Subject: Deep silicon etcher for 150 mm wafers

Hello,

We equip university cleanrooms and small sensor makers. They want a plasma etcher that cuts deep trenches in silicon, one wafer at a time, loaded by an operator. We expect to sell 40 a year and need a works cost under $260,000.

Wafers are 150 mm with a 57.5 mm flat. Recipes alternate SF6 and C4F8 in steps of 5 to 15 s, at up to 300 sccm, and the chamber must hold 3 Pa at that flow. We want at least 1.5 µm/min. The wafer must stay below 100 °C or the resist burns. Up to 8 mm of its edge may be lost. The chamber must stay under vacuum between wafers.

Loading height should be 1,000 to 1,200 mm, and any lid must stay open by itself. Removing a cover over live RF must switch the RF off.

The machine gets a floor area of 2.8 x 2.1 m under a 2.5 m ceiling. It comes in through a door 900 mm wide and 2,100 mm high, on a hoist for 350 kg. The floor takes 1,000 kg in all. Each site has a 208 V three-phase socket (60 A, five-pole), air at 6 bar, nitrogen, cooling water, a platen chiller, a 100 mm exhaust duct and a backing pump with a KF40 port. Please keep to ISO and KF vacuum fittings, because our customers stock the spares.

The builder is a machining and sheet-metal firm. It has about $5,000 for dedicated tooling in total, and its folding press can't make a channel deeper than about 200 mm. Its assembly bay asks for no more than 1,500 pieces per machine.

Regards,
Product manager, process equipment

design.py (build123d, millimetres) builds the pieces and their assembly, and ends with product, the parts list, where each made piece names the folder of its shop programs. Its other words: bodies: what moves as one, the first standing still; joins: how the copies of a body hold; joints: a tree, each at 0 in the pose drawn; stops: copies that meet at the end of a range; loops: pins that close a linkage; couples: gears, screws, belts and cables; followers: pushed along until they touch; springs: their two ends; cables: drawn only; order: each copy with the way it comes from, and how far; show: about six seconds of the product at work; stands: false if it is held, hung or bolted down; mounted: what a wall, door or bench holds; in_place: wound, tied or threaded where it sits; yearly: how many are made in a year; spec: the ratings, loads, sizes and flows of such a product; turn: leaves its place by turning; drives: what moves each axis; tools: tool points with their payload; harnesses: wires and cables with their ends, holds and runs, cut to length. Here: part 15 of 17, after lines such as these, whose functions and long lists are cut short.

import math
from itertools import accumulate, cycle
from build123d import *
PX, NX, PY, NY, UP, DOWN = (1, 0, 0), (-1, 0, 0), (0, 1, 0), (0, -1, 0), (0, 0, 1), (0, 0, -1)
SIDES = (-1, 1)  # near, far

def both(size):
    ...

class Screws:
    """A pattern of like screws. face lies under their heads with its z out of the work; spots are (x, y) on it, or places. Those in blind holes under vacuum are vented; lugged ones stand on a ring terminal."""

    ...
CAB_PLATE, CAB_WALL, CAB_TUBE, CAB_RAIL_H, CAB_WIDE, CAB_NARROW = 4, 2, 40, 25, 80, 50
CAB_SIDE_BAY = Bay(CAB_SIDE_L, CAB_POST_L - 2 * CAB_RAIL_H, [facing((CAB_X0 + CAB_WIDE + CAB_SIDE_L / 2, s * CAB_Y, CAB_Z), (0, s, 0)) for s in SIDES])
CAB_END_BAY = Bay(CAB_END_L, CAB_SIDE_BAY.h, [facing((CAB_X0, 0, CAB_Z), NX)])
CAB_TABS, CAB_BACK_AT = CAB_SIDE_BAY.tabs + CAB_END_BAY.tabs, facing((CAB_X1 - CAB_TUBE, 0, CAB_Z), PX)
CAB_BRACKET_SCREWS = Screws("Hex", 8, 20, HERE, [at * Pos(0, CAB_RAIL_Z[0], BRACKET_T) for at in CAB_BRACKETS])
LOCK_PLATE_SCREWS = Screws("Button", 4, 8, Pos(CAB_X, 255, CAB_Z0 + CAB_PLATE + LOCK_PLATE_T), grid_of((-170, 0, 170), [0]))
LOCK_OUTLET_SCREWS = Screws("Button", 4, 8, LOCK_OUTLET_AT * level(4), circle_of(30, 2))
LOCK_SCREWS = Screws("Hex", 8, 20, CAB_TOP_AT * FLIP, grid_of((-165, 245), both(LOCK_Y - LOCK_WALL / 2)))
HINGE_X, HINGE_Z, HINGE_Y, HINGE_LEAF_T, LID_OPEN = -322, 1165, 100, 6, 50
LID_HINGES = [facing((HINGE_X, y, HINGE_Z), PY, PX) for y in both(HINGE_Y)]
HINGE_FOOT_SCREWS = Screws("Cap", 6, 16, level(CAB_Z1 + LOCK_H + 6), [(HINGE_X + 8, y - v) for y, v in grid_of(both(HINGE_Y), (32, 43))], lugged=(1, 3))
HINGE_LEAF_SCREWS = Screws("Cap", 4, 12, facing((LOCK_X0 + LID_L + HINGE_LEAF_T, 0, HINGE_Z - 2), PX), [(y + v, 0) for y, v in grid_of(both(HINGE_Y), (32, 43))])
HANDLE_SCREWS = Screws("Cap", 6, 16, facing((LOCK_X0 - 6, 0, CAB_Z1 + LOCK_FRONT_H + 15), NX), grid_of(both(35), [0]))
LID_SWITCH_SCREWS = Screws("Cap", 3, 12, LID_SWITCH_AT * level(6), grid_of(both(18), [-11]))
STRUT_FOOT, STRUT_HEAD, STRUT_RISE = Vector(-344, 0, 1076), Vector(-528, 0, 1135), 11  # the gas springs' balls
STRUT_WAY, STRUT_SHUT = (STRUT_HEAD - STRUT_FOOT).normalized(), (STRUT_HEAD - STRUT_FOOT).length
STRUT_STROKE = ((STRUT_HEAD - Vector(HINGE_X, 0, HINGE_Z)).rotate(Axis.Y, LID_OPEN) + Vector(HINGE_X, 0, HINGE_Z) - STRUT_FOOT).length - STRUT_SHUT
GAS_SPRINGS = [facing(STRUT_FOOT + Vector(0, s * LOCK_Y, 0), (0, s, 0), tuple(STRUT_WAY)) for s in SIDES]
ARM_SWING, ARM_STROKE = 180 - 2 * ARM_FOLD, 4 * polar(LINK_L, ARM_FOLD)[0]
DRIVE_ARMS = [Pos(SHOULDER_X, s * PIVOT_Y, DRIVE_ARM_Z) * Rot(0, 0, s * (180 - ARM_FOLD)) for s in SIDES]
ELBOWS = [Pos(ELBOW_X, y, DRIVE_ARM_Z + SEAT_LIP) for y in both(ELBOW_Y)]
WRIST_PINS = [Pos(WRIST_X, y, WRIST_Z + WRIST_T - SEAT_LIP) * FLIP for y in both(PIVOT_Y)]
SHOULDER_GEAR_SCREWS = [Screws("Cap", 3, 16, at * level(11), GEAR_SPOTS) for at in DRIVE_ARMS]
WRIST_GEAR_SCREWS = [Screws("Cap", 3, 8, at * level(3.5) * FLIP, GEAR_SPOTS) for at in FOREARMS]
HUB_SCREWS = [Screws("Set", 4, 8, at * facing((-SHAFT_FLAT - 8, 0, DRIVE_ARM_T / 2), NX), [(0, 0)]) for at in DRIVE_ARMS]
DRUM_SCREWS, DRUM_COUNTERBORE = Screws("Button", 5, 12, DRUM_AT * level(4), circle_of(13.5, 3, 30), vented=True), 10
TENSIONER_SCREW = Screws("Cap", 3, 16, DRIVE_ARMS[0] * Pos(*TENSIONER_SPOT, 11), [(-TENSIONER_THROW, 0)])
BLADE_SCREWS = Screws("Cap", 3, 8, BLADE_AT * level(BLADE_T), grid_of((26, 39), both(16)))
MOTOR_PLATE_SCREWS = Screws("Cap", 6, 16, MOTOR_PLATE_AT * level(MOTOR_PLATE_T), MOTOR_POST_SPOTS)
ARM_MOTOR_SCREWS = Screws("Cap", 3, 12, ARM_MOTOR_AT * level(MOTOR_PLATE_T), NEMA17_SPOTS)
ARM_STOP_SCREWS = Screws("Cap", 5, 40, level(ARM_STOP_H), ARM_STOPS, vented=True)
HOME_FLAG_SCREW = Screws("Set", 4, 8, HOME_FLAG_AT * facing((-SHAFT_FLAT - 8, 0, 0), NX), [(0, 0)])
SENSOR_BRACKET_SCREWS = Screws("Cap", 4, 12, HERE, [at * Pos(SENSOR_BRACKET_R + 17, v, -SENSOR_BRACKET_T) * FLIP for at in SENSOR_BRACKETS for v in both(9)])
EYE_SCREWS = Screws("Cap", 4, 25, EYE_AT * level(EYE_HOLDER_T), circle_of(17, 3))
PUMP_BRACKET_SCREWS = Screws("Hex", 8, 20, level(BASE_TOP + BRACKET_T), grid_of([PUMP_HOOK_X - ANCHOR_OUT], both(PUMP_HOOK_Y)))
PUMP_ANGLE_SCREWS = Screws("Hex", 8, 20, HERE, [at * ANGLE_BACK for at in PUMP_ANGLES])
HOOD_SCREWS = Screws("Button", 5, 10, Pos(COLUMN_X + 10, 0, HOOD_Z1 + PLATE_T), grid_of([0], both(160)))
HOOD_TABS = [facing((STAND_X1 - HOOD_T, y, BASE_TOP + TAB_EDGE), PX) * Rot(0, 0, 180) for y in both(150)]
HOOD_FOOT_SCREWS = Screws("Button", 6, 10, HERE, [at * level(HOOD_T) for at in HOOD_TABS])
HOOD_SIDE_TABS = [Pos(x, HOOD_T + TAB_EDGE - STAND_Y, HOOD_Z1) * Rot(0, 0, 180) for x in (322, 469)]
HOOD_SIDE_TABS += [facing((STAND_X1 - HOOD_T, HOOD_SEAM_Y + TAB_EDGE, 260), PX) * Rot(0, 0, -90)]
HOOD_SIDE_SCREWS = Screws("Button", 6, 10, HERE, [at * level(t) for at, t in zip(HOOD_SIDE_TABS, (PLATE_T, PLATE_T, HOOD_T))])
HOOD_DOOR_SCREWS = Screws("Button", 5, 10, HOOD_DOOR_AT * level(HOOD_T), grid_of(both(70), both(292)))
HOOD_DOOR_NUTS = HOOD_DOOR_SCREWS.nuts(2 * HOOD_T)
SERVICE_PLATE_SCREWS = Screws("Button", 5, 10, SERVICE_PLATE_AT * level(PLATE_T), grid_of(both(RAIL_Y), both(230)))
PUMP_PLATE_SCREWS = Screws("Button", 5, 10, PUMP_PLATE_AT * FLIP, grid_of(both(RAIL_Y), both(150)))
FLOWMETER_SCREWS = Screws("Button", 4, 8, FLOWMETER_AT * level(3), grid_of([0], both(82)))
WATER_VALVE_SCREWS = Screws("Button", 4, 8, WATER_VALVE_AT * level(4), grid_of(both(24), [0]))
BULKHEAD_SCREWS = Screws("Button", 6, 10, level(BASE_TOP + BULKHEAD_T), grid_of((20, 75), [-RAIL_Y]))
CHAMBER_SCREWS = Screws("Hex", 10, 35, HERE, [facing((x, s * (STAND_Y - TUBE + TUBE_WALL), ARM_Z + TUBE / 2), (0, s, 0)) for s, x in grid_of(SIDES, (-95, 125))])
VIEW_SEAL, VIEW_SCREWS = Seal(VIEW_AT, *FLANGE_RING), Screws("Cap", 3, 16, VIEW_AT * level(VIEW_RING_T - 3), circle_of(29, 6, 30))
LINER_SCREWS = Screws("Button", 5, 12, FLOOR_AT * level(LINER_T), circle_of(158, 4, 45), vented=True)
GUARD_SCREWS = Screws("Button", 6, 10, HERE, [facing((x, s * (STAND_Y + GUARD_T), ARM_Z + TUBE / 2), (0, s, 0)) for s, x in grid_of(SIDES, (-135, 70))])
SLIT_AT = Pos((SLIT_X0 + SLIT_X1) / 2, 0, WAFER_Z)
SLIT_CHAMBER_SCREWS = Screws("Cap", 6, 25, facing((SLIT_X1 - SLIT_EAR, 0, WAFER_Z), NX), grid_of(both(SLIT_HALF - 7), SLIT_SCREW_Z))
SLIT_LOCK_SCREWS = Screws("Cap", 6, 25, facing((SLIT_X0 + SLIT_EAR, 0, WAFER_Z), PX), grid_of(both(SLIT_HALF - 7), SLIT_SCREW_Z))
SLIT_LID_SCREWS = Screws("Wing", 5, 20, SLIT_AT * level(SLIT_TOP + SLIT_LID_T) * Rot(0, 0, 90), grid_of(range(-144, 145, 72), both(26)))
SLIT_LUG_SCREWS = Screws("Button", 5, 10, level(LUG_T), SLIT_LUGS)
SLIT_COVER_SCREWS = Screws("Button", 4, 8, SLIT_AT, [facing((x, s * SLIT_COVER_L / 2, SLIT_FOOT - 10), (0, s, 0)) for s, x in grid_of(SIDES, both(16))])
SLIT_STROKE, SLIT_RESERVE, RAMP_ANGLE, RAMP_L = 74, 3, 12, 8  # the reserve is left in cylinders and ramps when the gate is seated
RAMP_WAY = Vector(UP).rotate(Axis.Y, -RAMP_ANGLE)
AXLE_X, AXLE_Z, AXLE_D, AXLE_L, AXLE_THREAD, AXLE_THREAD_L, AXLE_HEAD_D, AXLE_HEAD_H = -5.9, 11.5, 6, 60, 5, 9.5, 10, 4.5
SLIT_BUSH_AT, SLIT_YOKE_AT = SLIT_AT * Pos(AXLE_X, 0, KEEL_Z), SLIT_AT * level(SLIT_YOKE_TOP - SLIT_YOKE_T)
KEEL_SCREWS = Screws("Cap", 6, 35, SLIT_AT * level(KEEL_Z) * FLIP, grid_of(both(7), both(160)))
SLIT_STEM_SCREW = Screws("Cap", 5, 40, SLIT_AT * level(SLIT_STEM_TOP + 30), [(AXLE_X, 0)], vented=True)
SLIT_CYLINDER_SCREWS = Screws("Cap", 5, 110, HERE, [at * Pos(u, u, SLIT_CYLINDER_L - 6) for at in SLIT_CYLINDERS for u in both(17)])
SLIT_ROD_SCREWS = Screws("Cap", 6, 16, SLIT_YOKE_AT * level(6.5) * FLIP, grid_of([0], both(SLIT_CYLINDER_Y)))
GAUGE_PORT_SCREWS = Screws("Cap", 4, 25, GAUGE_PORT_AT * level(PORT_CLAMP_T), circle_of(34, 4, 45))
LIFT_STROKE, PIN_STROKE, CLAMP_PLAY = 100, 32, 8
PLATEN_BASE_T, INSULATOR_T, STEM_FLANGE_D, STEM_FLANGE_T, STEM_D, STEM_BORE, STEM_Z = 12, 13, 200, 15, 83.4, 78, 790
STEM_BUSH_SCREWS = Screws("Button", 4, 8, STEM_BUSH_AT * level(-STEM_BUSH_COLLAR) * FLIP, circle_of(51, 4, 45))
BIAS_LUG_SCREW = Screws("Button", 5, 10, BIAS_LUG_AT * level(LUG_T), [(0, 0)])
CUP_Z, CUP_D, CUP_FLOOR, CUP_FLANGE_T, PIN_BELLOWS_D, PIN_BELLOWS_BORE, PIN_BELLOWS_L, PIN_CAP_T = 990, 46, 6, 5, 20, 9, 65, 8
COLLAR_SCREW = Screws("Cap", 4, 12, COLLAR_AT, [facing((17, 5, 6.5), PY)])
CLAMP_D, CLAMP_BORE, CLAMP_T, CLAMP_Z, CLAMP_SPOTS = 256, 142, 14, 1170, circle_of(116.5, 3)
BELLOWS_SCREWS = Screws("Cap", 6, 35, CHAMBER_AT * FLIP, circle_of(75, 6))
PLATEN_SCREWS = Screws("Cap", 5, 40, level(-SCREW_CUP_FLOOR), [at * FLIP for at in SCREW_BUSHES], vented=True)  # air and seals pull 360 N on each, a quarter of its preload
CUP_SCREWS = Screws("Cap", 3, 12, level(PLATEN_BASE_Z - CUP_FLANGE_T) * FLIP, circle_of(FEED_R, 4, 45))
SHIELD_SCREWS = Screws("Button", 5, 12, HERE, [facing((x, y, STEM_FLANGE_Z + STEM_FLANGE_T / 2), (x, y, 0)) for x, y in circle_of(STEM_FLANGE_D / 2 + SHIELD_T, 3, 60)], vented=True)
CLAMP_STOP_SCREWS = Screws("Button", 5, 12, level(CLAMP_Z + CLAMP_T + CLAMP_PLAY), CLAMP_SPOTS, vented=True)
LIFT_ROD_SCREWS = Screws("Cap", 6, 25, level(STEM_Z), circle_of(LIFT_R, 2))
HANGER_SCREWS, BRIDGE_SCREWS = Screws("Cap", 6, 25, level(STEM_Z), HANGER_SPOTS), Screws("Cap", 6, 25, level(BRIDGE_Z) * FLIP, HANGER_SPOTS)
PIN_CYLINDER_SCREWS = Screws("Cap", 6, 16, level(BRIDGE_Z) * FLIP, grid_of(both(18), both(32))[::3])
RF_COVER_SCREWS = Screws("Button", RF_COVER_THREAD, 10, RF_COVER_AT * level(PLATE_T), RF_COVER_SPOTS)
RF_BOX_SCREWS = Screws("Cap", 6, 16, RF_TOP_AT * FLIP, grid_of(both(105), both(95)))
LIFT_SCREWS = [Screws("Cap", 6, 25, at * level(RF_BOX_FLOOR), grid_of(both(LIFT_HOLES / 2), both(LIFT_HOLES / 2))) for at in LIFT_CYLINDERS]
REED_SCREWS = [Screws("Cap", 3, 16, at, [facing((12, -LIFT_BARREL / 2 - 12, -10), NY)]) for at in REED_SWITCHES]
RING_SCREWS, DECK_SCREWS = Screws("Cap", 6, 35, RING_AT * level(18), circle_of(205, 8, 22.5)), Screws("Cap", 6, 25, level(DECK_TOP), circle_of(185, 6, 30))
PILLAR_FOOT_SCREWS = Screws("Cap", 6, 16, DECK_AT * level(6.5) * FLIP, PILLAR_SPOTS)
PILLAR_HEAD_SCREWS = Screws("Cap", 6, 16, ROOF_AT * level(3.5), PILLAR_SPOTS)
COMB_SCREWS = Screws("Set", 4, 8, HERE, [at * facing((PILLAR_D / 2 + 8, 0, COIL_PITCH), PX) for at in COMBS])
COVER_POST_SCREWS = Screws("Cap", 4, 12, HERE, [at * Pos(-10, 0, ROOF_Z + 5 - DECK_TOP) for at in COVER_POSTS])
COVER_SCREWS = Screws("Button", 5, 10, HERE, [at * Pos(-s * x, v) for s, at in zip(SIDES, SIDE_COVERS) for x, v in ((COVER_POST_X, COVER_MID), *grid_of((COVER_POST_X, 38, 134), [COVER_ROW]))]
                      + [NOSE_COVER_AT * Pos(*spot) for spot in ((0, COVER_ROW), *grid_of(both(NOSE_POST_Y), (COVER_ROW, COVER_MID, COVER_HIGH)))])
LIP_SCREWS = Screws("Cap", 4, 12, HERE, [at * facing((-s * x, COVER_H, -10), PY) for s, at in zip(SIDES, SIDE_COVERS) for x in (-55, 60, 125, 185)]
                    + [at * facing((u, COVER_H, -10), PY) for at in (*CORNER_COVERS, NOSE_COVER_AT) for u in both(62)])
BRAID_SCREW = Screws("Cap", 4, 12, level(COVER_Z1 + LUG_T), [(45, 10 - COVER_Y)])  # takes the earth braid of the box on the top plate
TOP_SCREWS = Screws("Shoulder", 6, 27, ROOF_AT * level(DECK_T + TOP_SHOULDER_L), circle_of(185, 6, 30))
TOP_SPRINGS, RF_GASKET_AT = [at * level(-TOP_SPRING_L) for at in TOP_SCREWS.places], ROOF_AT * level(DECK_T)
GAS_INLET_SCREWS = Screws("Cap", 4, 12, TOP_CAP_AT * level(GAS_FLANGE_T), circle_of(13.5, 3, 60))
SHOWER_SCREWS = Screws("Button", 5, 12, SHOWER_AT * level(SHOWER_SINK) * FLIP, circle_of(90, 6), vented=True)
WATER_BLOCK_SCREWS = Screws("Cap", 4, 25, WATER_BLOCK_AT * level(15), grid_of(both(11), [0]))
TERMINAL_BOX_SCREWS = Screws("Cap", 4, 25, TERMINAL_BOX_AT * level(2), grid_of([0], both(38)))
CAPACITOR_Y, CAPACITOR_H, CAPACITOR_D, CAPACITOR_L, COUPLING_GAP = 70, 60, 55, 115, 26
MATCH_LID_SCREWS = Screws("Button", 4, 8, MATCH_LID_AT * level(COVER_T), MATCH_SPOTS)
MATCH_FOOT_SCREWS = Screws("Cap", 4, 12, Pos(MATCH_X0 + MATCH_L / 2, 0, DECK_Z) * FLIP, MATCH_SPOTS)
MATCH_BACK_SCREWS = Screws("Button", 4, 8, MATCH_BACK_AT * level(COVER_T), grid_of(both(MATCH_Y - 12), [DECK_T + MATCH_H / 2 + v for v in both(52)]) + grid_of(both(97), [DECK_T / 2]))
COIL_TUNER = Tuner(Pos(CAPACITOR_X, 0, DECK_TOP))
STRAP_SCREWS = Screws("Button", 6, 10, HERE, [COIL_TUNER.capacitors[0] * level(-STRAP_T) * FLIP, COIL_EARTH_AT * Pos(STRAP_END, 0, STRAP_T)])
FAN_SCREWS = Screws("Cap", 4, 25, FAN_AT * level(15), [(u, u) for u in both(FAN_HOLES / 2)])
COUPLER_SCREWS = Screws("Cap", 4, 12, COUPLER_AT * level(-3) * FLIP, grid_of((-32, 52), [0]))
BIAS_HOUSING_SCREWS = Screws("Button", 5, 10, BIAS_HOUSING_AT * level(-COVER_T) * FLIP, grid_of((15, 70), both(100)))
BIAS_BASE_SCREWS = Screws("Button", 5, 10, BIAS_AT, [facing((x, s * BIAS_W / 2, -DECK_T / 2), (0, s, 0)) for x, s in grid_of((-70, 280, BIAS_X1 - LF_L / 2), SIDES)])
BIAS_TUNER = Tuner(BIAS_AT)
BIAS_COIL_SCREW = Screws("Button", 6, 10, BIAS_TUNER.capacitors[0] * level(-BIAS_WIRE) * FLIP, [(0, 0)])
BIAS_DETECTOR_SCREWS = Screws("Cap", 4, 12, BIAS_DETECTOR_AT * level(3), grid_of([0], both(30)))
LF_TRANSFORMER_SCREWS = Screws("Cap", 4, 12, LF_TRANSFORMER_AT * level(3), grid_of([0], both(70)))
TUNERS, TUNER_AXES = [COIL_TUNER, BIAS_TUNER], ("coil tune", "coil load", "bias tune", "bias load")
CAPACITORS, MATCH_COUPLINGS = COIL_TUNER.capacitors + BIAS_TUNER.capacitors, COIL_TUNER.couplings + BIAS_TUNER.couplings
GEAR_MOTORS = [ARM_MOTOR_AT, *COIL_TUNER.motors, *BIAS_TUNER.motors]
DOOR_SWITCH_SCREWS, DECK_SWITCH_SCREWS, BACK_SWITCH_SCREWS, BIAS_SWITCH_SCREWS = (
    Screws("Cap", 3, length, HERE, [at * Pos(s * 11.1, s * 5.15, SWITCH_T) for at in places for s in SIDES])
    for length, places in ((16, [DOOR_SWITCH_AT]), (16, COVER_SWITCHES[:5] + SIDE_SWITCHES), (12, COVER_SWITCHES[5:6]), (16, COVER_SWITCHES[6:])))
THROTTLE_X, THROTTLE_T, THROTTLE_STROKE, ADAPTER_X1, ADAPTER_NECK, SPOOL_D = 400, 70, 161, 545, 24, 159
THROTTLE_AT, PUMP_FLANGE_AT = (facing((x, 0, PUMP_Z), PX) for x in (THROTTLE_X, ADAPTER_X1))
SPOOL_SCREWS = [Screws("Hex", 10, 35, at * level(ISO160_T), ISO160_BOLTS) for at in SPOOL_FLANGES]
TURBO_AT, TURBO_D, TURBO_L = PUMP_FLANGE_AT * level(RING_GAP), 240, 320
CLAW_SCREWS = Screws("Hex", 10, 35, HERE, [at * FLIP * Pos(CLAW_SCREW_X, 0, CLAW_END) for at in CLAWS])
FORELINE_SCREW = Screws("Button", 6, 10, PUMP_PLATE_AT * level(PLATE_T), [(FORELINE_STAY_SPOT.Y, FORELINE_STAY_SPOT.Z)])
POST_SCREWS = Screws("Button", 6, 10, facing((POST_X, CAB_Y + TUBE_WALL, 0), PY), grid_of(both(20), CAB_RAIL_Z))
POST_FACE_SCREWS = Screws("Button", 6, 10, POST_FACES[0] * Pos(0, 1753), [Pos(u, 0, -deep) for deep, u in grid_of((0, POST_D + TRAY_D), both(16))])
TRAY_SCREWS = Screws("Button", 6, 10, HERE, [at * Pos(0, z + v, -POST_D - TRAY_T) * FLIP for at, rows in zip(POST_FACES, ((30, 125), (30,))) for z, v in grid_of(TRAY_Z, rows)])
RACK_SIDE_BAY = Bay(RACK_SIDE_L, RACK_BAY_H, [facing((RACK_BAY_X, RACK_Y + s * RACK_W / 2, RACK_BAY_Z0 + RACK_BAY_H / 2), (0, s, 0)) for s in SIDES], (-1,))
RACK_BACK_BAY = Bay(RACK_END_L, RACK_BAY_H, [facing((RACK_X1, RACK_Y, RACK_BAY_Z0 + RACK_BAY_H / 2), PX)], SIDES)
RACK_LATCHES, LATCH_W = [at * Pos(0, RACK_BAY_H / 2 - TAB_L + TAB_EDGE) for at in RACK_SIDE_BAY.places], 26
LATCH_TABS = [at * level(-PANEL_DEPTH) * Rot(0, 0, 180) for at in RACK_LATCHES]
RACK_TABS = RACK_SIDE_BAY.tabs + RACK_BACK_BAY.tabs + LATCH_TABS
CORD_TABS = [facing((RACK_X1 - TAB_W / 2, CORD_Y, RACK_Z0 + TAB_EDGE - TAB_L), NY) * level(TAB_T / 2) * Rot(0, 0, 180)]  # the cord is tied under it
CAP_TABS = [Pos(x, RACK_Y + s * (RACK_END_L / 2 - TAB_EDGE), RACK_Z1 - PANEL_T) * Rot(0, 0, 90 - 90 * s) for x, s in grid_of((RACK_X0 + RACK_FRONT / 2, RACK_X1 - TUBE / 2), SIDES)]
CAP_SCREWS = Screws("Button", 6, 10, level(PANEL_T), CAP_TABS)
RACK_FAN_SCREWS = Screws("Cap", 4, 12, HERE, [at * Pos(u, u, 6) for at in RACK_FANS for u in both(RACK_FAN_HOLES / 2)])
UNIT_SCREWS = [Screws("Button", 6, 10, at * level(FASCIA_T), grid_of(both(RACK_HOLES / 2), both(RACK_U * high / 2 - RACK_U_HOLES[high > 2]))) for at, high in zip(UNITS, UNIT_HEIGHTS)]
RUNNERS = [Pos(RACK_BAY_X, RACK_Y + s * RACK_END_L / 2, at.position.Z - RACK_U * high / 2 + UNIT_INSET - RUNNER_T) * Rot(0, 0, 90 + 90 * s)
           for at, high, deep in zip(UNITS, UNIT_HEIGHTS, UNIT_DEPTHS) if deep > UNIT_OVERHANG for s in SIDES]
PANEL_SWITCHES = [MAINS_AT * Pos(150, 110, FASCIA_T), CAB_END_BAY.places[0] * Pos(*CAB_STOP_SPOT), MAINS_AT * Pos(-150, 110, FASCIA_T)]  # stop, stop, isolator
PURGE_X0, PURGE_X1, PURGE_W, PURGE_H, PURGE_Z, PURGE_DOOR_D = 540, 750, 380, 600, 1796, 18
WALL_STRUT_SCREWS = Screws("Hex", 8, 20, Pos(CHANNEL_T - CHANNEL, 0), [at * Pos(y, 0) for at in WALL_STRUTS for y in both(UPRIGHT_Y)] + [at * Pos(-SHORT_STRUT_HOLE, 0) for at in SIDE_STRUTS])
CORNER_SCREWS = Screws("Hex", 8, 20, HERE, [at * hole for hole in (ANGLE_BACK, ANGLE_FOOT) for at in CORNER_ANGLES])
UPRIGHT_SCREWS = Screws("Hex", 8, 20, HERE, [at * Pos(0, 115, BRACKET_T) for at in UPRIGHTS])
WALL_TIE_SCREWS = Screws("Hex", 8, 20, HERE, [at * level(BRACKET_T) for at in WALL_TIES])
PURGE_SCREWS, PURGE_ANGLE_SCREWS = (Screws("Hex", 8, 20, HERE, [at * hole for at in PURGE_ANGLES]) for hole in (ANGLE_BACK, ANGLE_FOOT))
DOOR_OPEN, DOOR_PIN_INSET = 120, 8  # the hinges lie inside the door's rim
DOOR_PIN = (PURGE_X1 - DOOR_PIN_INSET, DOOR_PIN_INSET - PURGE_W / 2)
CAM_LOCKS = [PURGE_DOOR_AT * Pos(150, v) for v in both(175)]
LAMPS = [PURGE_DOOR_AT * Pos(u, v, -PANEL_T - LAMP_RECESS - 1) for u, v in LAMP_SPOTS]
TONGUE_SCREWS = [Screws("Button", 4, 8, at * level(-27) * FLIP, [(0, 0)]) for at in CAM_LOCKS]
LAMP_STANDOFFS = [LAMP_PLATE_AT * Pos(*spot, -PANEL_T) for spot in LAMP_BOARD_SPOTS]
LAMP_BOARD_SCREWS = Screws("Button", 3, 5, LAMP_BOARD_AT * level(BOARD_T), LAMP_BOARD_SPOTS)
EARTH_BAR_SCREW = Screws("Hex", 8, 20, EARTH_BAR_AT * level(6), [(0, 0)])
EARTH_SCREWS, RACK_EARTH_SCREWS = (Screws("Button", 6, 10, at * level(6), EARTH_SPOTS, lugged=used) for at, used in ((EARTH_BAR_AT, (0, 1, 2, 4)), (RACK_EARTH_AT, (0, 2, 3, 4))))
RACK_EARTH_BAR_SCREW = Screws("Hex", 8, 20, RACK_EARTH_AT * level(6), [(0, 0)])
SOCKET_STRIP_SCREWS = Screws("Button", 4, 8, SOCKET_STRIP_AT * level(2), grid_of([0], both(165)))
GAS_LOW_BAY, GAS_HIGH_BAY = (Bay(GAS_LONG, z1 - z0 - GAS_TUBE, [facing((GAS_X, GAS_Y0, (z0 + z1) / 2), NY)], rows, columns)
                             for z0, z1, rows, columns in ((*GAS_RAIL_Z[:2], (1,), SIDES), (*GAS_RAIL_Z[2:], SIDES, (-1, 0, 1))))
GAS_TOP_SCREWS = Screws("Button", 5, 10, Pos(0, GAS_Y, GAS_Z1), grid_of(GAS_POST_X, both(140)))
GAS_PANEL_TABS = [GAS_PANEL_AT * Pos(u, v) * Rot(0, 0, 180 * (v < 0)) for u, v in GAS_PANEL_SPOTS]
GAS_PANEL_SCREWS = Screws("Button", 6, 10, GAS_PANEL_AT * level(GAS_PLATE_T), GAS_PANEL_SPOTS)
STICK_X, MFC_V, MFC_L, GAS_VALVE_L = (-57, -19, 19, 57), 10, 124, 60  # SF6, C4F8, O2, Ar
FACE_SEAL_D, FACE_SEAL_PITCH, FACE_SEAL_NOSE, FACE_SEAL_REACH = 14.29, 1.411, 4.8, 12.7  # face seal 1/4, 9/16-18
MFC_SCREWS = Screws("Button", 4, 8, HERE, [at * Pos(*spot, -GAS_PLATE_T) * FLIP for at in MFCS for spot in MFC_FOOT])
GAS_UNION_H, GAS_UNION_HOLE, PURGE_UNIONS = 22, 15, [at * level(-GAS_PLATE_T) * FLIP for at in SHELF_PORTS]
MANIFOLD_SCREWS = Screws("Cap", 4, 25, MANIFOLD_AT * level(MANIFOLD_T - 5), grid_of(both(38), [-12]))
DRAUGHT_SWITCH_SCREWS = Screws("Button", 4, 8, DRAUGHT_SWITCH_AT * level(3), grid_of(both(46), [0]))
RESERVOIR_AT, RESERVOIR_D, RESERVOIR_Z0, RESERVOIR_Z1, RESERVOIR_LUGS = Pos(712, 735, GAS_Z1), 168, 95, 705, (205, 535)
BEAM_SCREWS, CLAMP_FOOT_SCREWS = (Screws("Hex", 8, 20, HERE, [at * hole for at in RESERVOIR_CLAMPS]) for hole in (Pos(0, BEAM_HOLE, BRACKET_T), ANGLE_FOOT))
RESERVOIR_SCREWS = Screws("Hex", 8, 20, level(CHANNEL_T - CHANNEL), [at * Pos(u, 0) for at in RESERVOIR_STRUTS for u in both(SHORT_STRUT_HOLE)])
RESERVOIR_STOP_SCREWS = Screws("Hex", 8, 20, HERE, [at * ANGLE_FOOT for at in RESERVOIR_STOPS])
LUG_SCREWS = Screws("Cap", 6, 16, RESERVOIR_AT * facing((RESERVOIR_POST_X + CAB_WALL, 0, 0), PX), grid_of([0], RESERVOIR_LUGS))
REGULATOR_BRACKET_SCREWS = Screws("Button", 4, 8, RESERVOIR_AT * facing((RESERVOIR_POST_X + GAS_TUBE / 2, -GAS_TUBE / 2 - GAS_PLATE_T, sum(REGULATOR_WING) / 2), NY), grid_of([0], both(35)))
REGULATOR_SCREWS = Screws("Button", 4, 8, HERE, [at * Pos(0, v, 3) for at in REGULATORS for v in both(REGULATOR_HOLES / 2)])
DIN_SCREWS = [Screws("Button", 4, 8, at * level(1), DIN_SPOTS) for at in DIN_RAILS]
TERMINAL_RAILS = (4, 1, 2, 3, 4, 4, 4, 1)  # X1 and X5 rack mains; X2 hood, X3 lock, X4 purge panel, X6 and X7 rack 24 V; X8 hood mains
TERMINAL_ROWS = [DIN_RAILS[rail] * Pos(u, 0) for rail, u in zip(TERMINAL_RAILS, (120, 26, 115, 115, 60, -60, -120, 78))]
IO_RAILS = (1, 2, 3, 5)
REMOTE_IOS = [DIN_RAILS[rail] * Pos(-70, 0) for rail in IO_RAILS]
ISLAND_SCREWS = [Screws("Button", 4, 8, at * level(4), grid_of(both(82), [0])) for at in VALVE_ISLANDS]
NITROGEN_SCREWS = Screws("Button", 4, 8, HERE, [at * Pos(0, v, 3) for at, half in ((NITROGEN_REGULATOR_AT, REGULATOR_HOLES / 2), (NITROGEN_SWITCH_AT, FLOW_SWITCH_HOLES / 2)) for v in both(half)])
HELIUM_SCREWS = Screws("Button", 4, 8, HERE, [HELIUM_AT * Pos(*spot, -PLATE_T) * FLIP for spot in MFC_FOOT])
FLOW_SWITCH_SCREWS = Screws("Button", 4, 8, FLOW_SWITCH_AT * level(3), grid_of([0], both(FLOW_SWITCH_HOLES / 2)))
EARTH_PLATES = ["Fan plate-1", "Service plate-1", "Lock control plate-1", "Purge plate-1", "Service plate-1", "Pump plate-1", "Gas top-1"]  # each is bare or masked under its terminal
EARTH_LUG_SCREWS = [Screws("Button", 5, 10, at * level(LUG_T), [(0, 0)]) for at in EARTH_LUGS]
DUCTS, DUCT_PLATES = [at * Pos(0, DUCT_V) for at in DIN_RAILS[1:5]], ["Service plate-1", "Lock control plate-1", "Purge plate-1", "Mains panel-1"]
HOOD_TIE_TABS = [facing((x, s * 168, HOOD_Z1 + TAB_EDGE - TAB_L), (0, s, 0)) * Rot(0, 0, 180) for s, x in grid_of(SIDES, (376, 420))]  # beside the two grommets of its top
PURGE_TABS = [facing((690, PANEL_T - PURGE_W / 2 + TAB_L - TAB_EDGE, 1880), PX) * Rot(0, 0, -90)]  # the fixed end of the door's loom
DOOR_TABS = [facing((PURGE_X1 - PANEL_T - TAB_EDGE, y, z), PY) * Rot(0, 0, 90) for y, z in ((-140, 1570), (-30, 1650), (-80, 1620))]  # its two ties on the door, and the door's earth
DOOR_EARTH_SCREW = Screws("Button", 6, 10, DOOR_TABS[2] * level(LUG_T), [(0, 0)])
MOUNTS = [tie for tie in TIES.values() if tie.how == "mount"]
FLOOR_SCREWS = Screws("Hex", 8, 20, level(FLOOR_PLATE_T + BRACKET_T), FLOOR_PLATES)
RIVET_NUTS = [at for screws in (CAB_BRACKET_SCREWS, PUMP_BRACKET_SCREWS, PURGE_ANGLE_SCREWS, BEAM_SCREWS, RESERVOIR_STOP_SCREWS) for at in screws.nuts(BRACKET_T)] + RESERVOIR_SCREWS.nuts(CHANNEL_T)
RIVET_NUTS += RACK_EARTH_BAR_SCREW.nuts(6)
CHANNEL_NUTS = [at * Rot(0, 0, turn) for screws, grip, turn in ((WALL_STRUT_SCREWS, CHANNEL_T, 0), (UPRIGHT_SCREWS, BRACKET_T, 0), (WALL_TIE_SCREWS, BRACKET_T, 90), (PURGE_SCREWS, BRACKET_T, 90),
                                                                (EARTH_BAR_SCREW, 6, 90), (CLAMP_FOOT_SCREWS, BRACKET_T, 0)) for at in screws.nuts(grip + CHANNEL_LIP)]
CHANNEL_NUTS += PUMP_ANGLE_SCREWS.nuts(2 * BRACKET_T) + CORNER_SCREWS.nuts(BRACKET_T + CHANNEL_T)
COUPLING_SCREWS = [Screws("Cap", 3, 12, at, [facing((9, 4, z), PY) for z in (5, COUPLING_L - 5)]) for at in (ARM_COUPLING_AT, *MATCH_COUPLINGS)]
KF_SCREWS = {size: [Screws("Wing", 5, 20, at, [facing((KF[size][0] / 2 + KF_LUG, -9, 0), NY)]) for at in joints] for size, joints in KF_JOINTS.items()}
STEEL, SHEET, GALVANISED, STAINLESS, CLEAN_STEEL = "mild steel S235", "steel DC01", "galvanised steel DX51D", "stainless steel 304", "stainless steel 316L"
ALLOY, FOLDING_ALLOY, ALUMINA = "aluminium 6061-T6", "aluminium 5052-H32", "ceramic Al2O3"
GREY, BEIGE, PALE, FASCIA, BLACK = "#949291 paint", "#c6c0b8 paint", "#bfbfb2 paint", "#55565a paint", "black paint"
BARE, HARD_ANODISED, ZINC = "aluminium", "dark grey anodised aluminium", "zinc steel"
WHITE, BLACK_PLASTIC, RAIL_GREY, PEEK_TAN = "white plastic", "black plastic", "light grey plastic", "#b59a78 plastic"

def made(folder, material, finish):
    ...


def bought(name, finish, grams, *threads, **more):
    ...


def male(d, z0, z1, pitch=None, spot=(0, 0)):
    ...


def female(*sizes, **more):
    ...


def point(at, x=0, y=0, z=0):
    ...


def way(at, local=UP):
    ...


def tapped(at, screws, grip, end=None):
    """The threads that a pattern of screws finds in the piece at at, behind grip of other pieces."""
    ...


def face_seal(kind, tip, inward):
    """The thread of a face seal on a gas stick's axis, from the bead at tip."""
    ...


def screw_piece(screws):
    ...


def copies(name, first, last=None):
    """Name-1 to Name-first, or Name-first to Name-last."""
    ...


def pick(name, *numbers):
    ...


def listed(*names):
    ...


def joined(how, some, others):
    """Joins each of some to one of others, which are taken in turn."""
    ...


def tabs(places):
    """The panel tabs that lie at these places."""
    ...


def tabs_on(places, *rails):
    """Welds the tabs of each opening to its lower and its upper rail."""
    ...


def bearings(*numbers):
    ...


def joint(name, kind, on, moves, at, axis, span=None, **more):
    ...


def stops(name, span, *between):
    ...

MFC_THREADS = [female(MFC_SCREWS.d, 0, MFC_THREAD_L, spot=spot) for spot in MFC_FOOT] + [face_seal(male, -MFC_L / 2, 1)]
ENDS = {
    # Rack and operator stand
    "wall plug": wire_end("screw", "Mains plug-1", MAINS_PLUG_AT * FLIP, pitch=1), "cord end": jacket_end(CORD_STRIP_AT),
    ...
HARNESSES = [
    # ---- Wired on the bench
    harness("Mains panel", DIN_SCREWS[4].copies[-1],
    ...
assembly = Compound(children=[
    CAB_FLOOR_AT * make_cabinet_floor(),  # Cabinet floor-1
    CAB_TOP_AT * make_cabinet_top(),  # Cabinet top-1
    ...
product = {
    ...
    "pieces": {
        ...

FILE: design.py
        "Gas post": made("gas_post", STEEL, GREY),
        "Gas long rail": made("gas_long_rail", STEEL, GREY),
        "Gas short rail": made("gas_short_rail", STEEL, GREY),
        "Gas lower panel": made("gas_lower_panel", SHEET, BEIGE),
        "Gas upper panel": made("gas_upper_panel", SHEET, BEIGE),
        "Gas end panel": made("gas_end_panel", SHEET, GREY),
        "Gas stick plate": made("gas_stick_plate", FOLDING_ALLOY, BARE),
        "Flow controller": bought("mass flow controller, face seal 1/4, 24 V 4 W", "stainless", 950, *MFC_THREADS, face_seal(male, MFC_L / 2, -1)),
        "Helium controller": bought("backside pressure controller with flow meter, face seal 1/4, 24 V 4 W", "stainless", 950, *MFC_THREADS),  # the nut on its inlet is part of the hose
        "Gas valve": bought("pneumatic diaphragm valve 316L, face seal 1/4 with gasket to weld socket, normally closed", "stainless", 300,
                            face_seal(female, -GAS_VALVE_L / 2, -1), material=CLEAN_STEEL),
        "Gas inlet pipe": made("gas_inlet_pipe", CLEAN_STEEL, "stainless"),
        "Gas filter": bought("all-metal inline gas filter 316L, weld sockets 6.35", "stainless", 90, material=CLEAN_STEEL),
        "Helium tee": bought("weld tee 6.35, 316L", "stainless", 14, material=CLEAN_STEEL),
        "Gas union": bought("bulkhead connector 316L, face seal 1/4 to weld socket", "stainless", 40, male(FACE_SEAL_D, 0, GAS_UNION_H - FACE_SEAL_NOSE, FACE_SEAL_PITCH), material=CLEAN_STEEL),
        "Gas union nut": bought("bulkhead nut 9/16-18", "stainless", 6, female(FACE_SEAL_D, 0, 4, FACE_SEAL_PITCH)),
        "Gas stub": made("gas_stub", CLEAN_STEEL, "stainless"),
        "Gas manifold": made("gas_manifold", CLEAN_STEEL, "stainless"),
        "Gas outlet pipe": made("gas_outlet_pipe", CLEAN_STEEL, "stainless"),
        "Draught switch": bought("differential pressure switch 20 to 300 Pa, 24 V", RAIL_GREY, 150),
        "Reservoir": bought("compressed air tank 13 l, 10 bar, with relief valve", "#1d3570 paint", 6500, *tapped(RESERVOIR_AT, LUG_SCREWS, CAB_WALL)),
        "Reservoir leg": made("reservoir_leg", STEEL, GREY),
        "Reservoir post": made("reservoir_post", STEEL, GREY),
        "Regulator bracket": made("regulator_bracket", STEEL, GREY),
        "Reservoir gusset": made("reservoir_gusset", STEEL, GREY),
        "Regulator": bought("air and nitrogen regulator G1/4 with gauge, 0.5 to 8 bar", BLACK_PLASTIC, 240),

        # Screws
        **{screws.name: screw_piece(screws) for screws in Screws.patterns},
    },
    "bodies": {
        "frame": ["Base rail-1"],
        "lid": listed("Lock lid-1", "Lid window-1", "Window cushion-1", "Window seal-1", "Window cord-1", "Lid magnet-1", "Lid handle-1", copies("Lid hinge leaf", 2), copies("Ball stud", 3, 4),
                      HANDLE_SCREWS, HINGE_LEAF_SCREWS),
        **{f"spring {part} {k}": [f"Gas spring {part}-{k}"] for part in ("tube", "rod") for k in (1, 2)},
        "drive arm": listed("Drive arm-1", "Arm gear-1", "Feedthrough shaft-1", "Arm coupling-1", "Gear motor shaft-1", "Band-1", "Home flag-1", copies("Bearing outer ring", 3, 4),
                            "Band eccentric-1", bearings(11), TENSIONER_SCREW, HOME_FLAG_SCREW, SHOULDER_GEAR_SCREWS[0], HUB_SCREWS[0], COUPLING_SCREWS[0]),
        "idler arm": listed("Drive arm-2", "Arm gear-2", "Idler shaft-1", copies("Bearing inner ring", 2), copies("Bearing outer ring", 5, 6), SHOULDER_GEAR_SCREWS[1], HUB_SCREWS[1]),
        "near forearm": listed("Forearm-1", "Arm gear-3", "Elbow drum-1", "Pivot pin-1", "Bearing spacer-1", pick("Bearing washer", 1, 3),
                               pick("Bearing inner ring", 3, 4, 7, 8), WRIST_GEAR_SCREWS[0]),
        "far forearm": listed("Forearm-2", "Arm gear-4", copies("Pivot pin", 2, 3), "Bearing spacer-2", pick("Bearing washer", 2, 4), pick("Bearing inner ring", 5, 6, 9, 10), WRIST_GEAR_SCREWS[1]),
        "hand": listed("Wrist-1", "Blade-1", "Wafer-1", copies("Bearing outer ring", 7, 10), BLADE_SCREWS),
        "gate carrier": listed("Gate carrier-1", "Slit stem-1", "Slit yoke-1", "Slit end ring-1", copies("Gate axle", 4), copies("Gate roller", 4), copies("Ramp roller", 4), copies("Gate spring", 2),
                               copies("Slit cylinder rod", 2), SLIT_STEM_SCREW, SLIT_ROD_SCREWS),
        "slit gate": ["Slit gate-1", "Gate seal-1"],
        "platen": listed("Platen-1", "Platen base-1", "RF rod-1", "Insulator-1", "Stem flange-1", "Stem-1", "Lift yoke-1", "Shield-1", "Cover ring-1", "Pin cup-1", "Pin bellows-1", "Pin bridge-1",
                         "Lift end ring-2", "Pin end ring-1", "Spindle bush-1", "Feed spacer-1", "Stem liner-1", copies("Screw bush", 6),
                         copies("Pin throttle", 2), BIAS_LUG_SCREW, PIN_CYLINDER_SCREWS,
                         "Pin cylinder-1", "Lip seal-1", "Flange seal-3", copies("Insulator seal", 2), copies("Feed tube", 3), copies("Tube elbow", 3), copies("Hanger", 2), copies("Lift rod", 2),
                         PLATEN_SCREWS, CUP_SCREWS, SHIELD_SCREWS, LIFT_ROD_SCREWS, HANGER_SCREWS, BRIDGE_SCREWS),
        "pins": listed("Pin end ring-2", "Pin spider-1", "Pin spindle-1", "Pin cap-1", "Push rod-1", "Rod collar-1", "Pin cylinder rod-1", copies("Lift pin", 3), COLLAR_SCREW),
        "clamp ring": ["Clamp ring-1"],
        "throttle gate": ["Throttle gate-1"],
        **{f"{name} shaft": listed(f"Capacitor shaft-{k}", f"Match coupling-{k}", f"Gear motor shaft-{k + 1}", COUPLING_SCREWS[k]) for k, name in enumerate(TUNER_AXES, 1)},
        "rotor": ["Turbo rotor-1"],
        "door": listed("Purge door-1", "Lamp plate-1", copies("Door hinge leaf", 2), copies("Cam lock body", 2), copies("Cam lock nut", 2),
                       "Lamp board-1", copies("Lamp", len(LAMPS)), copies("Lamp standoff", len(LAMP_STANDOFFS)), LAMP_BOARD_SCREWS, tabs(DOOR_TABS), DOOR_EARTH_SCREW),
        **{f"barrel {k}": listed(f"Cam lock barrel-{k}", f"Cam tongue-{k}", TONGUE_SCREWS[k - 1]) for k in (1, 2)},
    },
    "joins": [
        # Lock cabinet and load lock
        *joined("weld", copies("Wide post", 2) + copies("Narrow post", 2) + copies("Cabinet side rail", 2) + copies("Cabinet end rail", 2) + copies("Castor spacer", 4), "Cabinet floor-1"),
        *joined("weld", copies("Wide post", 2) + copies("Narrow post", 2) + copies("Cabinet side rail", 3, 4) + copies("Cabinet end rail", 3, 4), "Cabinet top-1"),
        *tabs_on(CAB_SIDE_BAY.tabs, pick("Cabinet side rail", 1, 3), pick("Cabinet side rail", 2, 4)), *tabs_on(CAB_END_BAY.tabs, pick("Cabinet end rail", 1, 3)),
        *joined("weld", pick("Cabinet end rail", 2, 4), "Cabinet back panel-1"),
        *joined("weld", copies("Lock port", 3), "Lock body-1"),
        *joined("press", ["Lock lid-1", "Lid window-1"], "Window cord-1"), ["Lid magnet-1", "Lock lid-1", "glue"], ["Window cushion-1", "Lock lid-1", "rests"],
        # Transfer arm
        *joined("press", copies("Bearing outer ring", 10), [seat for seat in ("Lock body-1", "Drive arm-1", "Drive arm-2", "Wrist-1", "Wrist-1") for _ in SIDES]),
        *joined("press", copies("Bearing inner ring", 10), [pin for pin in ("Idler shaft-1", "Elbow drum-1", *pick("Pivot pin", 3, 1, 2)) for _ in SIDES]),
        *joined("press", ["Pivot pin-1", "Pivot pin-2", "Elbow drum-1", "Pivot pin-3"], copies("Forearm", 2)),
        *joined("clamp", ["Arm coupling-1"] * 2, ["Feedthrough shaft-1", "Gear motor shaft-1"]), ["Bearing inner ring-11", "Band eccentric-1", "press"],
        ["Wafer-1", "Blade-1", "rests"],
        # Process stand and pump stand
        *joined("weld", copies("Corner block", 12), copies("Base rail", 2) * 2 + copies("Pump rail", 2) * 2 + copies("Pump rail", 3, 4) * 2),
        *joined("weld", copies("Corner block", 12), [rail for rail in copies("Cross rail", 6) for _ in SIDES]),
        *joined("weld", copies("Column", 2) + copies("Gusset", 4) + copies("Castor pad", 4), copies("Base rail", 2)),
        *joined("weld", copies("Stand arm", 2) + pick("Gusset", 1, 2, 3, 4, 9, 10) + copies("Tube cap", 2) + ["Column tie-1"] * 2, copies("Column", 2)),
        *joined("weld", copies("Gusset", 9, 10) + copies("Tube cap", 3, 4), copies("Stand arm", 2)),
        *joined("weld", copies("Pump leg", 2) + copies("Gusset", 5, 8) + copies("Castor pad", 5, 8), copies("Pump rail", 2)),
        *joined("weld", copies("Gusset", 5, 8) + copies("Pump rail", 3, 4), copies("Pump leg", 2)),
        *joined("weld", copies("Pump rail", 3, 4), "Pump shelf-1"),
        *joined("crimp", copies("Rivet nut", 6), copies("Narrow post", 2) + pick("Cabinet end rail", 1, 1) + pick("Cross rail", 4, 4)),
        *joined("crimp", copies("Rivet nut", 7, 19), ["Purge box-1"] * 4 + ["Gas short rail-5"] * 2 + ["Gas top-1"] * 6 + ["Fan plate-1"]),
        *joined("press", copies("Clinch nut", 5, 11), EARTH_PLATES), *joined("press", copies("Wiring duct", len(DUCTS)), DUCT_PLATES),
        *joined("press", copies("Tie mount", len(MOUNTS)), [tie.on for tie in MOUNTS]), ["Cable bush-4", "Fan plate-1", "press"], ["Tape plug-1", "Socket strip-1", "press"],
        *joined("weld", tabs(HOOD_TIE_TABS), "Hood top-1"), *joined("weld", tabs(PURGE_TABS), "Purge box-1"), *joined("weld", tabs(DOOR_TABS), "Purge door-1"),
        *(join for host in (["Fan plate-1"], pick("Rack runner", 3, 3, 3, 4, 4, 4), pick("Rack runner", 9, 9, 9, 10, 10, 10)) for join in joined("weld", copies("Rack strip", 3, 8), host)),
        ["Hood top-1", "Hood-1", "weld"], *joined("weld", tabs(HOOD_SIDE_TABS), "Hood side-1"), *joined("press", copies("Clinch nut", 4), "Hood-1"),
        *joined("weld", copies("Crush tube", 2), copies("Base rail", 2)), *joined("weld", tabs(HOOD_TABS), "Cross rail-2"),
        *joined("snap", copies("Hood grommet", 2), "Hood top-1"), *joined("snap", copies("Hood grommet", 3, 5), "Service plate-1"), ["Cable bush-1", "Cabinet top-1", "press"],
        *joined("crimp", ["Blow-out tee-1", *copies("Water union", 2), "Quick coupling-1"], copies("Water pipe", 2)),  # compression fittings
        ["Gas union-7", "Purge pipe-1", "weld"], ["Purge valve-1", "Purge pipe-1", "crimp"], ["Water valve-1", "Water tee-1", "crimp"],  # compression fittings
        *joined("crimp", copies("Flowmeter pipe", 2), "Flowmeter-1"), *joined("weld", copies("Flowmeter pipe", 2), copies("Gas union", 7, 8)),
        # Slit valve. Each of the three bellows is laser welded to both its end rings; one weld is listed
        *joined("weld", ["Slit yoke-1", "Slit keel-1"], copies("Slit end ring", 2)), ["Slit bellows-1", "Slit end ring-2", "weld"], ["Slit stem-1", "Slit yoke-1", "weld"],
        *joined("press", copies("Gate pad", 2), "Slit lid-1"), ["Slit bush-1", "Slit keel-1", "press"], ["Gate seal-1", "Slit gate-1", "overmould"],
        ["Slit cover back-1", "Slit cover-1", "weld"], ["Cable bush-2", "Slit cover-1", "press"],
        # Lower electrode and RF box
        *joined("braze", ["Platen-1"] + copies("Feed tube", 3), "Platen base-1"), *joined("crimp", copies("Tube elbow", 3), copies("Feed tube", 3)),  # compression fittings
        *joined("weld", ["Stem flange-1", "Lift yoke-1"], "Stem-1"),

        *joined("weld", ["Bellows flange-1", "Stem flange-1", "Lift bellows-1"], copies("Lift end ring", 2)), *joined("weld", ["Pin cup-1", "Pin cap-1", "Pin bellows-1"], copies("Pin end ring", 2)),
        *joined("weld", ["Pin cap-1", "Pin spider-1"], "Pin spindle-1"), ["Spindle bush-1", "Pin cup-1", "press"], ["Rod collar-1", "Push rod-1", "clamp"],
        *joined("rests", copies("Lift pin", 3), "Pin spider-1"),
        ["Cover ring-1", "Platen-1", "rests"], ["Stem liner-1", "Feed spacer-1", "rests"], *joined("rests", ["Feed spacer-1"] * 3, copies("Tube elbow", 3)), ["Lip seal-1", "Platen-1", "press"],
        *joined("weld", ["RF box floor-1", "RF box top-1", "RF box frame-1", "RF box side-1"], "RF box wall-1"), *joined("weld", ["RF box floor-1", "RF box top-1"], "RF box side-1"),
        ["RF bush-1", "RF box wall-1", "snap"], ["Cable bush-3", "RF box floor-1", "press"],
        # Source and matching networks
        ["Waterway lid-1", "Top plate-1", "weld"], *joined("rests", ["Ceramic seal-1", "Ceramic cylinder-1"], "Source ring-1"), ["Top plate-1", "Ceramic cylinder-1", "rests"],  # and its springs press it down
        *joined("crimp", copies("Stud coupling", 2), copies("Water elbow", 2)),  # compression fittings
        *joined("solder", ["Coil-1", "Coil-1", "Feed strap-1", "Coil earth strap-1"], copies("Coil nipple", 2)),  # silver brazed by torch
        *joined("clamp", copies("Match coupling", 4) * 2, copies("Capacitor shaft", 4) + copies("Gear motor shaft", 2, 5)), ["Bias coil-1", "RF relay-1", "solder"],
        # Vacuum lines
        *joined("weld", copies("Spool flange", 2) + ["Manometer port-1", "KF25 stub-2"] + copies("Gas stub", 5, 6), "Spool tube-1"),
        *joined("weld", ["Helium tee-1"] + copies("Gas stub", 5, 6), copies("Gas valve", 9, 11)),
        ["Spool flange-3", "Pump adapter-1", "weld"], *joined("weld", copies("Foreline flange", 2) + ["Foreline stay-1", "Manometer port-2", "KF25 stub-1"], "Foreline-1"),
        ["Heating tape-1", "Foreline-1", "tie"], ["Smoked cover-1", "Gas top-1", "rests"],
        *joined("clamp", copies("KF16 jaw", 3) * 2, ["Gauge cross-1", "Gauge cross-1", "Manometer port-1", "Pressure switch-1", "Chamber gauge-1", "Manometer-1"]),
        *joined("clamp", copies("KF25 jaw", 5) * 2, ["Reducer-1", "Gauge cross-1", *copies("Lock port", 3), "Gauge cross-1", *copies("Angle valve body", 3), "Wide-range gauge-1"]),
        *joined("clamp", copies("KF40 jaw", 4) * 2, ["Gauge elbow-1", "Turbo case-1", "Backing valve-1", "Foreline elbow-1", "Reducer-1", "Foreline bellows-1",
          "Foreline elbow-1", "Foreline flange-1"]),
        *joined("clamp", ["KF16 jaw-4", "KF40 jaw-5"] * 2, ["Manometer port-2", "Foreline bellows-1", "Pressure switch-2", "Backing valve-1"]),
        *joined("clamp", copies("KF25 jaw", 6, 8) * 2, ["Angle valve body-1", *copies("KF25 stub", 4), "Wide-range gauge-2"]),
        *joined("clamp", ["KF25 jaw-9"] * 2, ["Angle valve body-3", "KF25 stub-5"]), ["Gas filter-5", "KF25 stub-5", "weld"],
        *joined("clamp", copies("Gauge port clamp", 2), "Gauge elbow-1"),
        *joined("clamp", copies("KF40 jaw", 6, 7) * 2, ["Foreline flange-2", "Foreline elbow-2", "Foreline elbow-2", "Foreline bellows-2"]),
        # Operator stand
        *joined("snap", copies("Post plug", 2), copies("Operator post", 2)), ["Foot boss-9", "Operator post-2", "weld"],
        *joined("rests", ["Monitor-1", "Keyboard-1", "Printer-1"], pick("Post shelf", 1, 1, 2)),
        # Electronics rack and controls
        *joined("weld", copies("Rack front post", 2) + copies("Rack back post", 2), "Rack floor-1"),
        *joined("weld", copies("Rack side rail", 4) + copies("Rack runner", len(RUNNERS)) + pick("Rack end rail", 1, 1, 3, 3) + copies("Rack strip", 2), copies("Rack front post", 2)),
        *joined("weld", copies("Rack side rail", 4) + copies("Rack runner", len(RUNNERS)) + pick("Rack end rail", 2, 2, 4, 4), copies("Rack back post", 2)),
        *tabs_on(RACK_SIDE_BAY.tabs + RACK_BACK_BAY.tabs, pick("Rack side rail", 1, 3), pick("Rack side rail", 2, 4), pick("Rack end rail", 2, 4)),
        *joined("weld", tabs(LATCH_TABS), copies("Rack side rail", 3, 4)),
        *joined("weld", tabs(CAP_TABS), copies("Rack front post", 2) + copies("Rack back post", 2)),
        *joined("weld", copies("Rack side rail", 3, 4) + copies("Rack end rail", 3, 4), "Fan plate-1"),
        *joined("weld", copies("Foot boss", 4) + tabs(CORD_TABS), "Rack floor-1"), *joined("press", copies("Hood grommet", 6, 8), "Rack floor-1"), ["Mains gland-1", "Rack floor-1", "snap"],
        *joined("clamp", copies("Breaker", 2) + ["Contactor-1", "Safety relay-1", "Power supply-1"], "Top-hat rail-1"),
        *joined("clamp", copies("Terminal row", len(TERMINAL_ROWS)), [f"Top-hat rail-{rail + 1}" for rail in TERMINAL_RAILS]),
        *joined("clamp", copies("Remote IO", len(REMOTE_IOS)) + ["Heater relay-1", "Stepper drive-1"], [f"Top-hat rail-{rail + 1}" for rail in IO_RAILS]),
        # Purge panel
        *joined("weld", copies("Door hinge pin", 2) + ["Lock keeper-1", "Purge plate-1"], "Purge box-1"),
        *joined("weld", copies("Door hinge leaf", 2) + ["Lamp plate-1"], "Purge door-1"),
        *joined("solder", copies("Lamp", len(LAMPS)), "Lamp board-1"), *joined("press", copies("Lamp standoff", len(LAMP_STANDOFFS)), "Lamp plate-1"),
        # Gas cabinet
        *joined("weld", copies("Gas post", 4) + copies("Gas short rail", 2), "Gas floor-1"),
        *joined("weld", copies("Gas post", 4), pick("Gas short rail", 3, 3, 4, 4)), *joined("weld", copies("Gas post", 4), pick("Gas end panel", 1, 1, 2, 2)),
        ["Exhaust spigot-1", "Gas top-1", "weld"],
        *(join for k in (1, 3) for join in joined("weld", copies("Gas long rail", 4), f"Gas post-{k}") + joined("weld", copies("Gas long rail", 5, 6), f"Gas post-{k + 1}")),
        *tabs_on(GAS_LOW_BAY.tabs, copies("Gas long rail", 2)), *tabs_on(GAS_HIGH_BAY.tabs, copies("Gas long rail", 3, 4)), *tabs_on(GAS_PANEL_TABS, copies("Gas long rail", 5, 6)),
        *joined("weld", copies("Foot boss", 5, 8), "Gas floor-1"),
        *joined("weld", copies("Gas inlet pipe", 8), copies("Gas filter", 4)), *joined("weld", copies("Gas stub", 4) + copies("Gas inlet pipe", 4), copies("Gas valve", 8)),  # orbital welds
        *joined("weld", copies("Gas stub", 4) + ["Gas outlet pipe-1"], "Gas manifold-1"),
        *joined("weld", copies("Gas union", 5), copies("Gas inlet pipe", 5, 8) + ["Gas outlet pipe-1"]),
        *joined("weld", copies("Reservoir gusset", 2), "Reservoir post-1"),
        *joined("weld", copies("Reservoir leg", 2) + copies("Reservoir gusset", 2) + ["Reservoir post-1"], "Gas short rail-5"),
    ],
    "joints": [
        joint("lid", "hinge", "frame", "lid", point(LID_HINGES[0]), PY, (0, LID_OPEN), holds_by=["Gas spring tube-1", "Gas spring rod-1"]),
        *(joint(f"spring foot {k}", "hinge", "frame", f"spring tube {k}", point(at, z=STRUT_RISE), PY) for k, at in enumerate(GAS_SPRINGS, 1)),
        *(joint(f"spring stroke {k}", "slide", f"spring tube {k}", f"spring rod {k}", point(at, z=STRUT_RISE), way(at, PX), (0, STRUT_STROKE)) for k, at in enumerate(GAS_SPRINGS, 1)),
        joint("arm", "hinge", "frame", "drive arm", point(DRIVE_ARMS[0]), UP, (0, ARM_SWING), after={"slit": SLIT_STROKE}),
        joint("idler shoulder", "hinge", "frame", "idler arm", point(DRIVE_ARMS[1]), UP),
        joint("near elbow", "hinge", "drive arm", "near forearm", point(ELBOWS[0]), UP),
        joint("near wrist", "hinge", "near forearm", "hand", point(WRIST_PINS[0]), UP),
        joint("far wrist", "hinge", "hand", "far forearm", point(WRIST_PINS[1]), UP),
        joint("slit", "slide", "frame", "gate carrier", point(SLIT_BUSH_AT), DOWN, (0, SLIT_STROKE)),
        joint("gate ramp", "slide", "gate carrier", "slit gate", point(SLIT_AT, AXLE_X), RAMP_WAY, (0, RAMP_L)),
        joint("lift", "slide", "frame", "platen", (0, 0, STEM_Z), UP, (0, LIFT_STROKE)),
        joint("pin lift", "slide", "platen", "pins", (0, 0, CUP_Z), UP, (0, PIN_STROKE)),
        joint("wafer clamp", "slide", "frame", "clamp ring", (0, 0, CLAMP_Z), UP, (0, CLAMP_PLAY)),
        joint("throttle", "slide", "frame", "throttle gate", point(THROTTLE_AT, z=THROTTLE_T / 2), DOWN, (0, THROTTLE_STROKE)),
        *(joint(name, "hinge", "frame", f"{name} shaft", point(at, z=CAPACITOR_L), way(at), both(5 * 360)) for name, at in zip(TUNER_AXES, CAPACITORS)),
        joint("turbo", "hinge", "frame", "rotor", point(TURBO_AT, z=200), PX),
        joint("purge door", "hinge", "frame", "door", (*DOOR_PIN, PURGE_Z), DOWN, (0, DOOR_OPEN), after={"door lock 1": 90, "door lock 2": 90}, lifts_off=True),
        *(joint(f"door lock {k}", "hinge", "door", f"barrel {k}", point(at), PX, (0, 90), holds_by=[f"Cam lock body-{k}", f"Cam lock barrel-{k}"]) for k, at in enumerate(CAM_LOCKS, 1)),
    ],
    "stops": [
        *stops("lid", [0], "Lock lid-1", "Lock body-1"), *stops("lid", [LID_OPEN], "Lid hinge leaf-1", "Lid hinge foot-1"),
        *(stop for k in (1, 2) for stop in stops(f"spring stroke {k}", (0, STRUT_STROKE), f"Gas spring rod-{k}", f"Gas spring tube-{k}")),
        *stops("slit", [0], "Slit gate-1", "Gate pad-1"), *stops("slit", [SLIT_STROKE], "Slit cylinder rod-1", "Slit cylinder-1"),
        *stops("gate ramp", [0], "Slit gate-1", "Slit housing-1"), *stops("gate ramp", [RAMP_L], "Slit gate-1", "Ramp roller-1"),
        *stops("lift", (0, LIFT_STROKE), "Lift rod-1", "Lift cylinder-1"),
        *stops("pin lift", (0, PIN_STROKE), "Pin cylinder rod-1", "Pin cylinder-1"),
        *stops("wafer clamp", [0], "Clamp ring-1", "Clamp post-1"), *stops("wafer clamp", [CLAMP_PLAY], "Clamp ring-1", CLAMP_STOP_SCREWS.copies[0]),
        *stops("throttle", (0, THROTTLE_STROKE), "Throttle gate-1", "Throttle body-1"),
        *stops("purge door", (0, DOOR_OPEN), "Door hinge leaf-1", "Door hinge pin-1"),
        *(stop for k in (1, 2) for stop in stops(f"door lock {k}", (0, 90), f"Cam lock barrel-{k}", f"Cam lock body-{k}")),
    ],
    "loops": [
        *({"between": [f"spring rod {k}", "lid"], "at": point(at, STRUT_SHUT, 0, STRUT_RISE), "axis": PY} for k, at in enumerate(GAS_SPRINGS, 1)),
        {"between": ["far forearm", "idler arm"], "at": point(ELBOWS[1]), "axis": UP},
    ],
    "couples": [
        {"follows": "idler shoulder", "drive": "arm", "ratio": -1, "between": ["Arm gear-2", "Arm gear-1"]},
        {"follows": "near elbow", "drive": "arm", "ratio": -2, "between": ["Elbow drum-1", "Fixed drum-1"], "belt": "Band-1"},
        {"follows": "far wrist", "drive": "near wrist", "ratio": 1, "between": ["Arm gear-4", "Arm gear-3"]},
    ],
    "followers": [
        {"joint": "gate ramp", "between": ["Slit gate-1", "Gate pad-1"], "toward": 1},
        {"joint": "wafer clamp", "between": ["Clamp ring-1", "Platen-1"], "toward": -1},
    ],
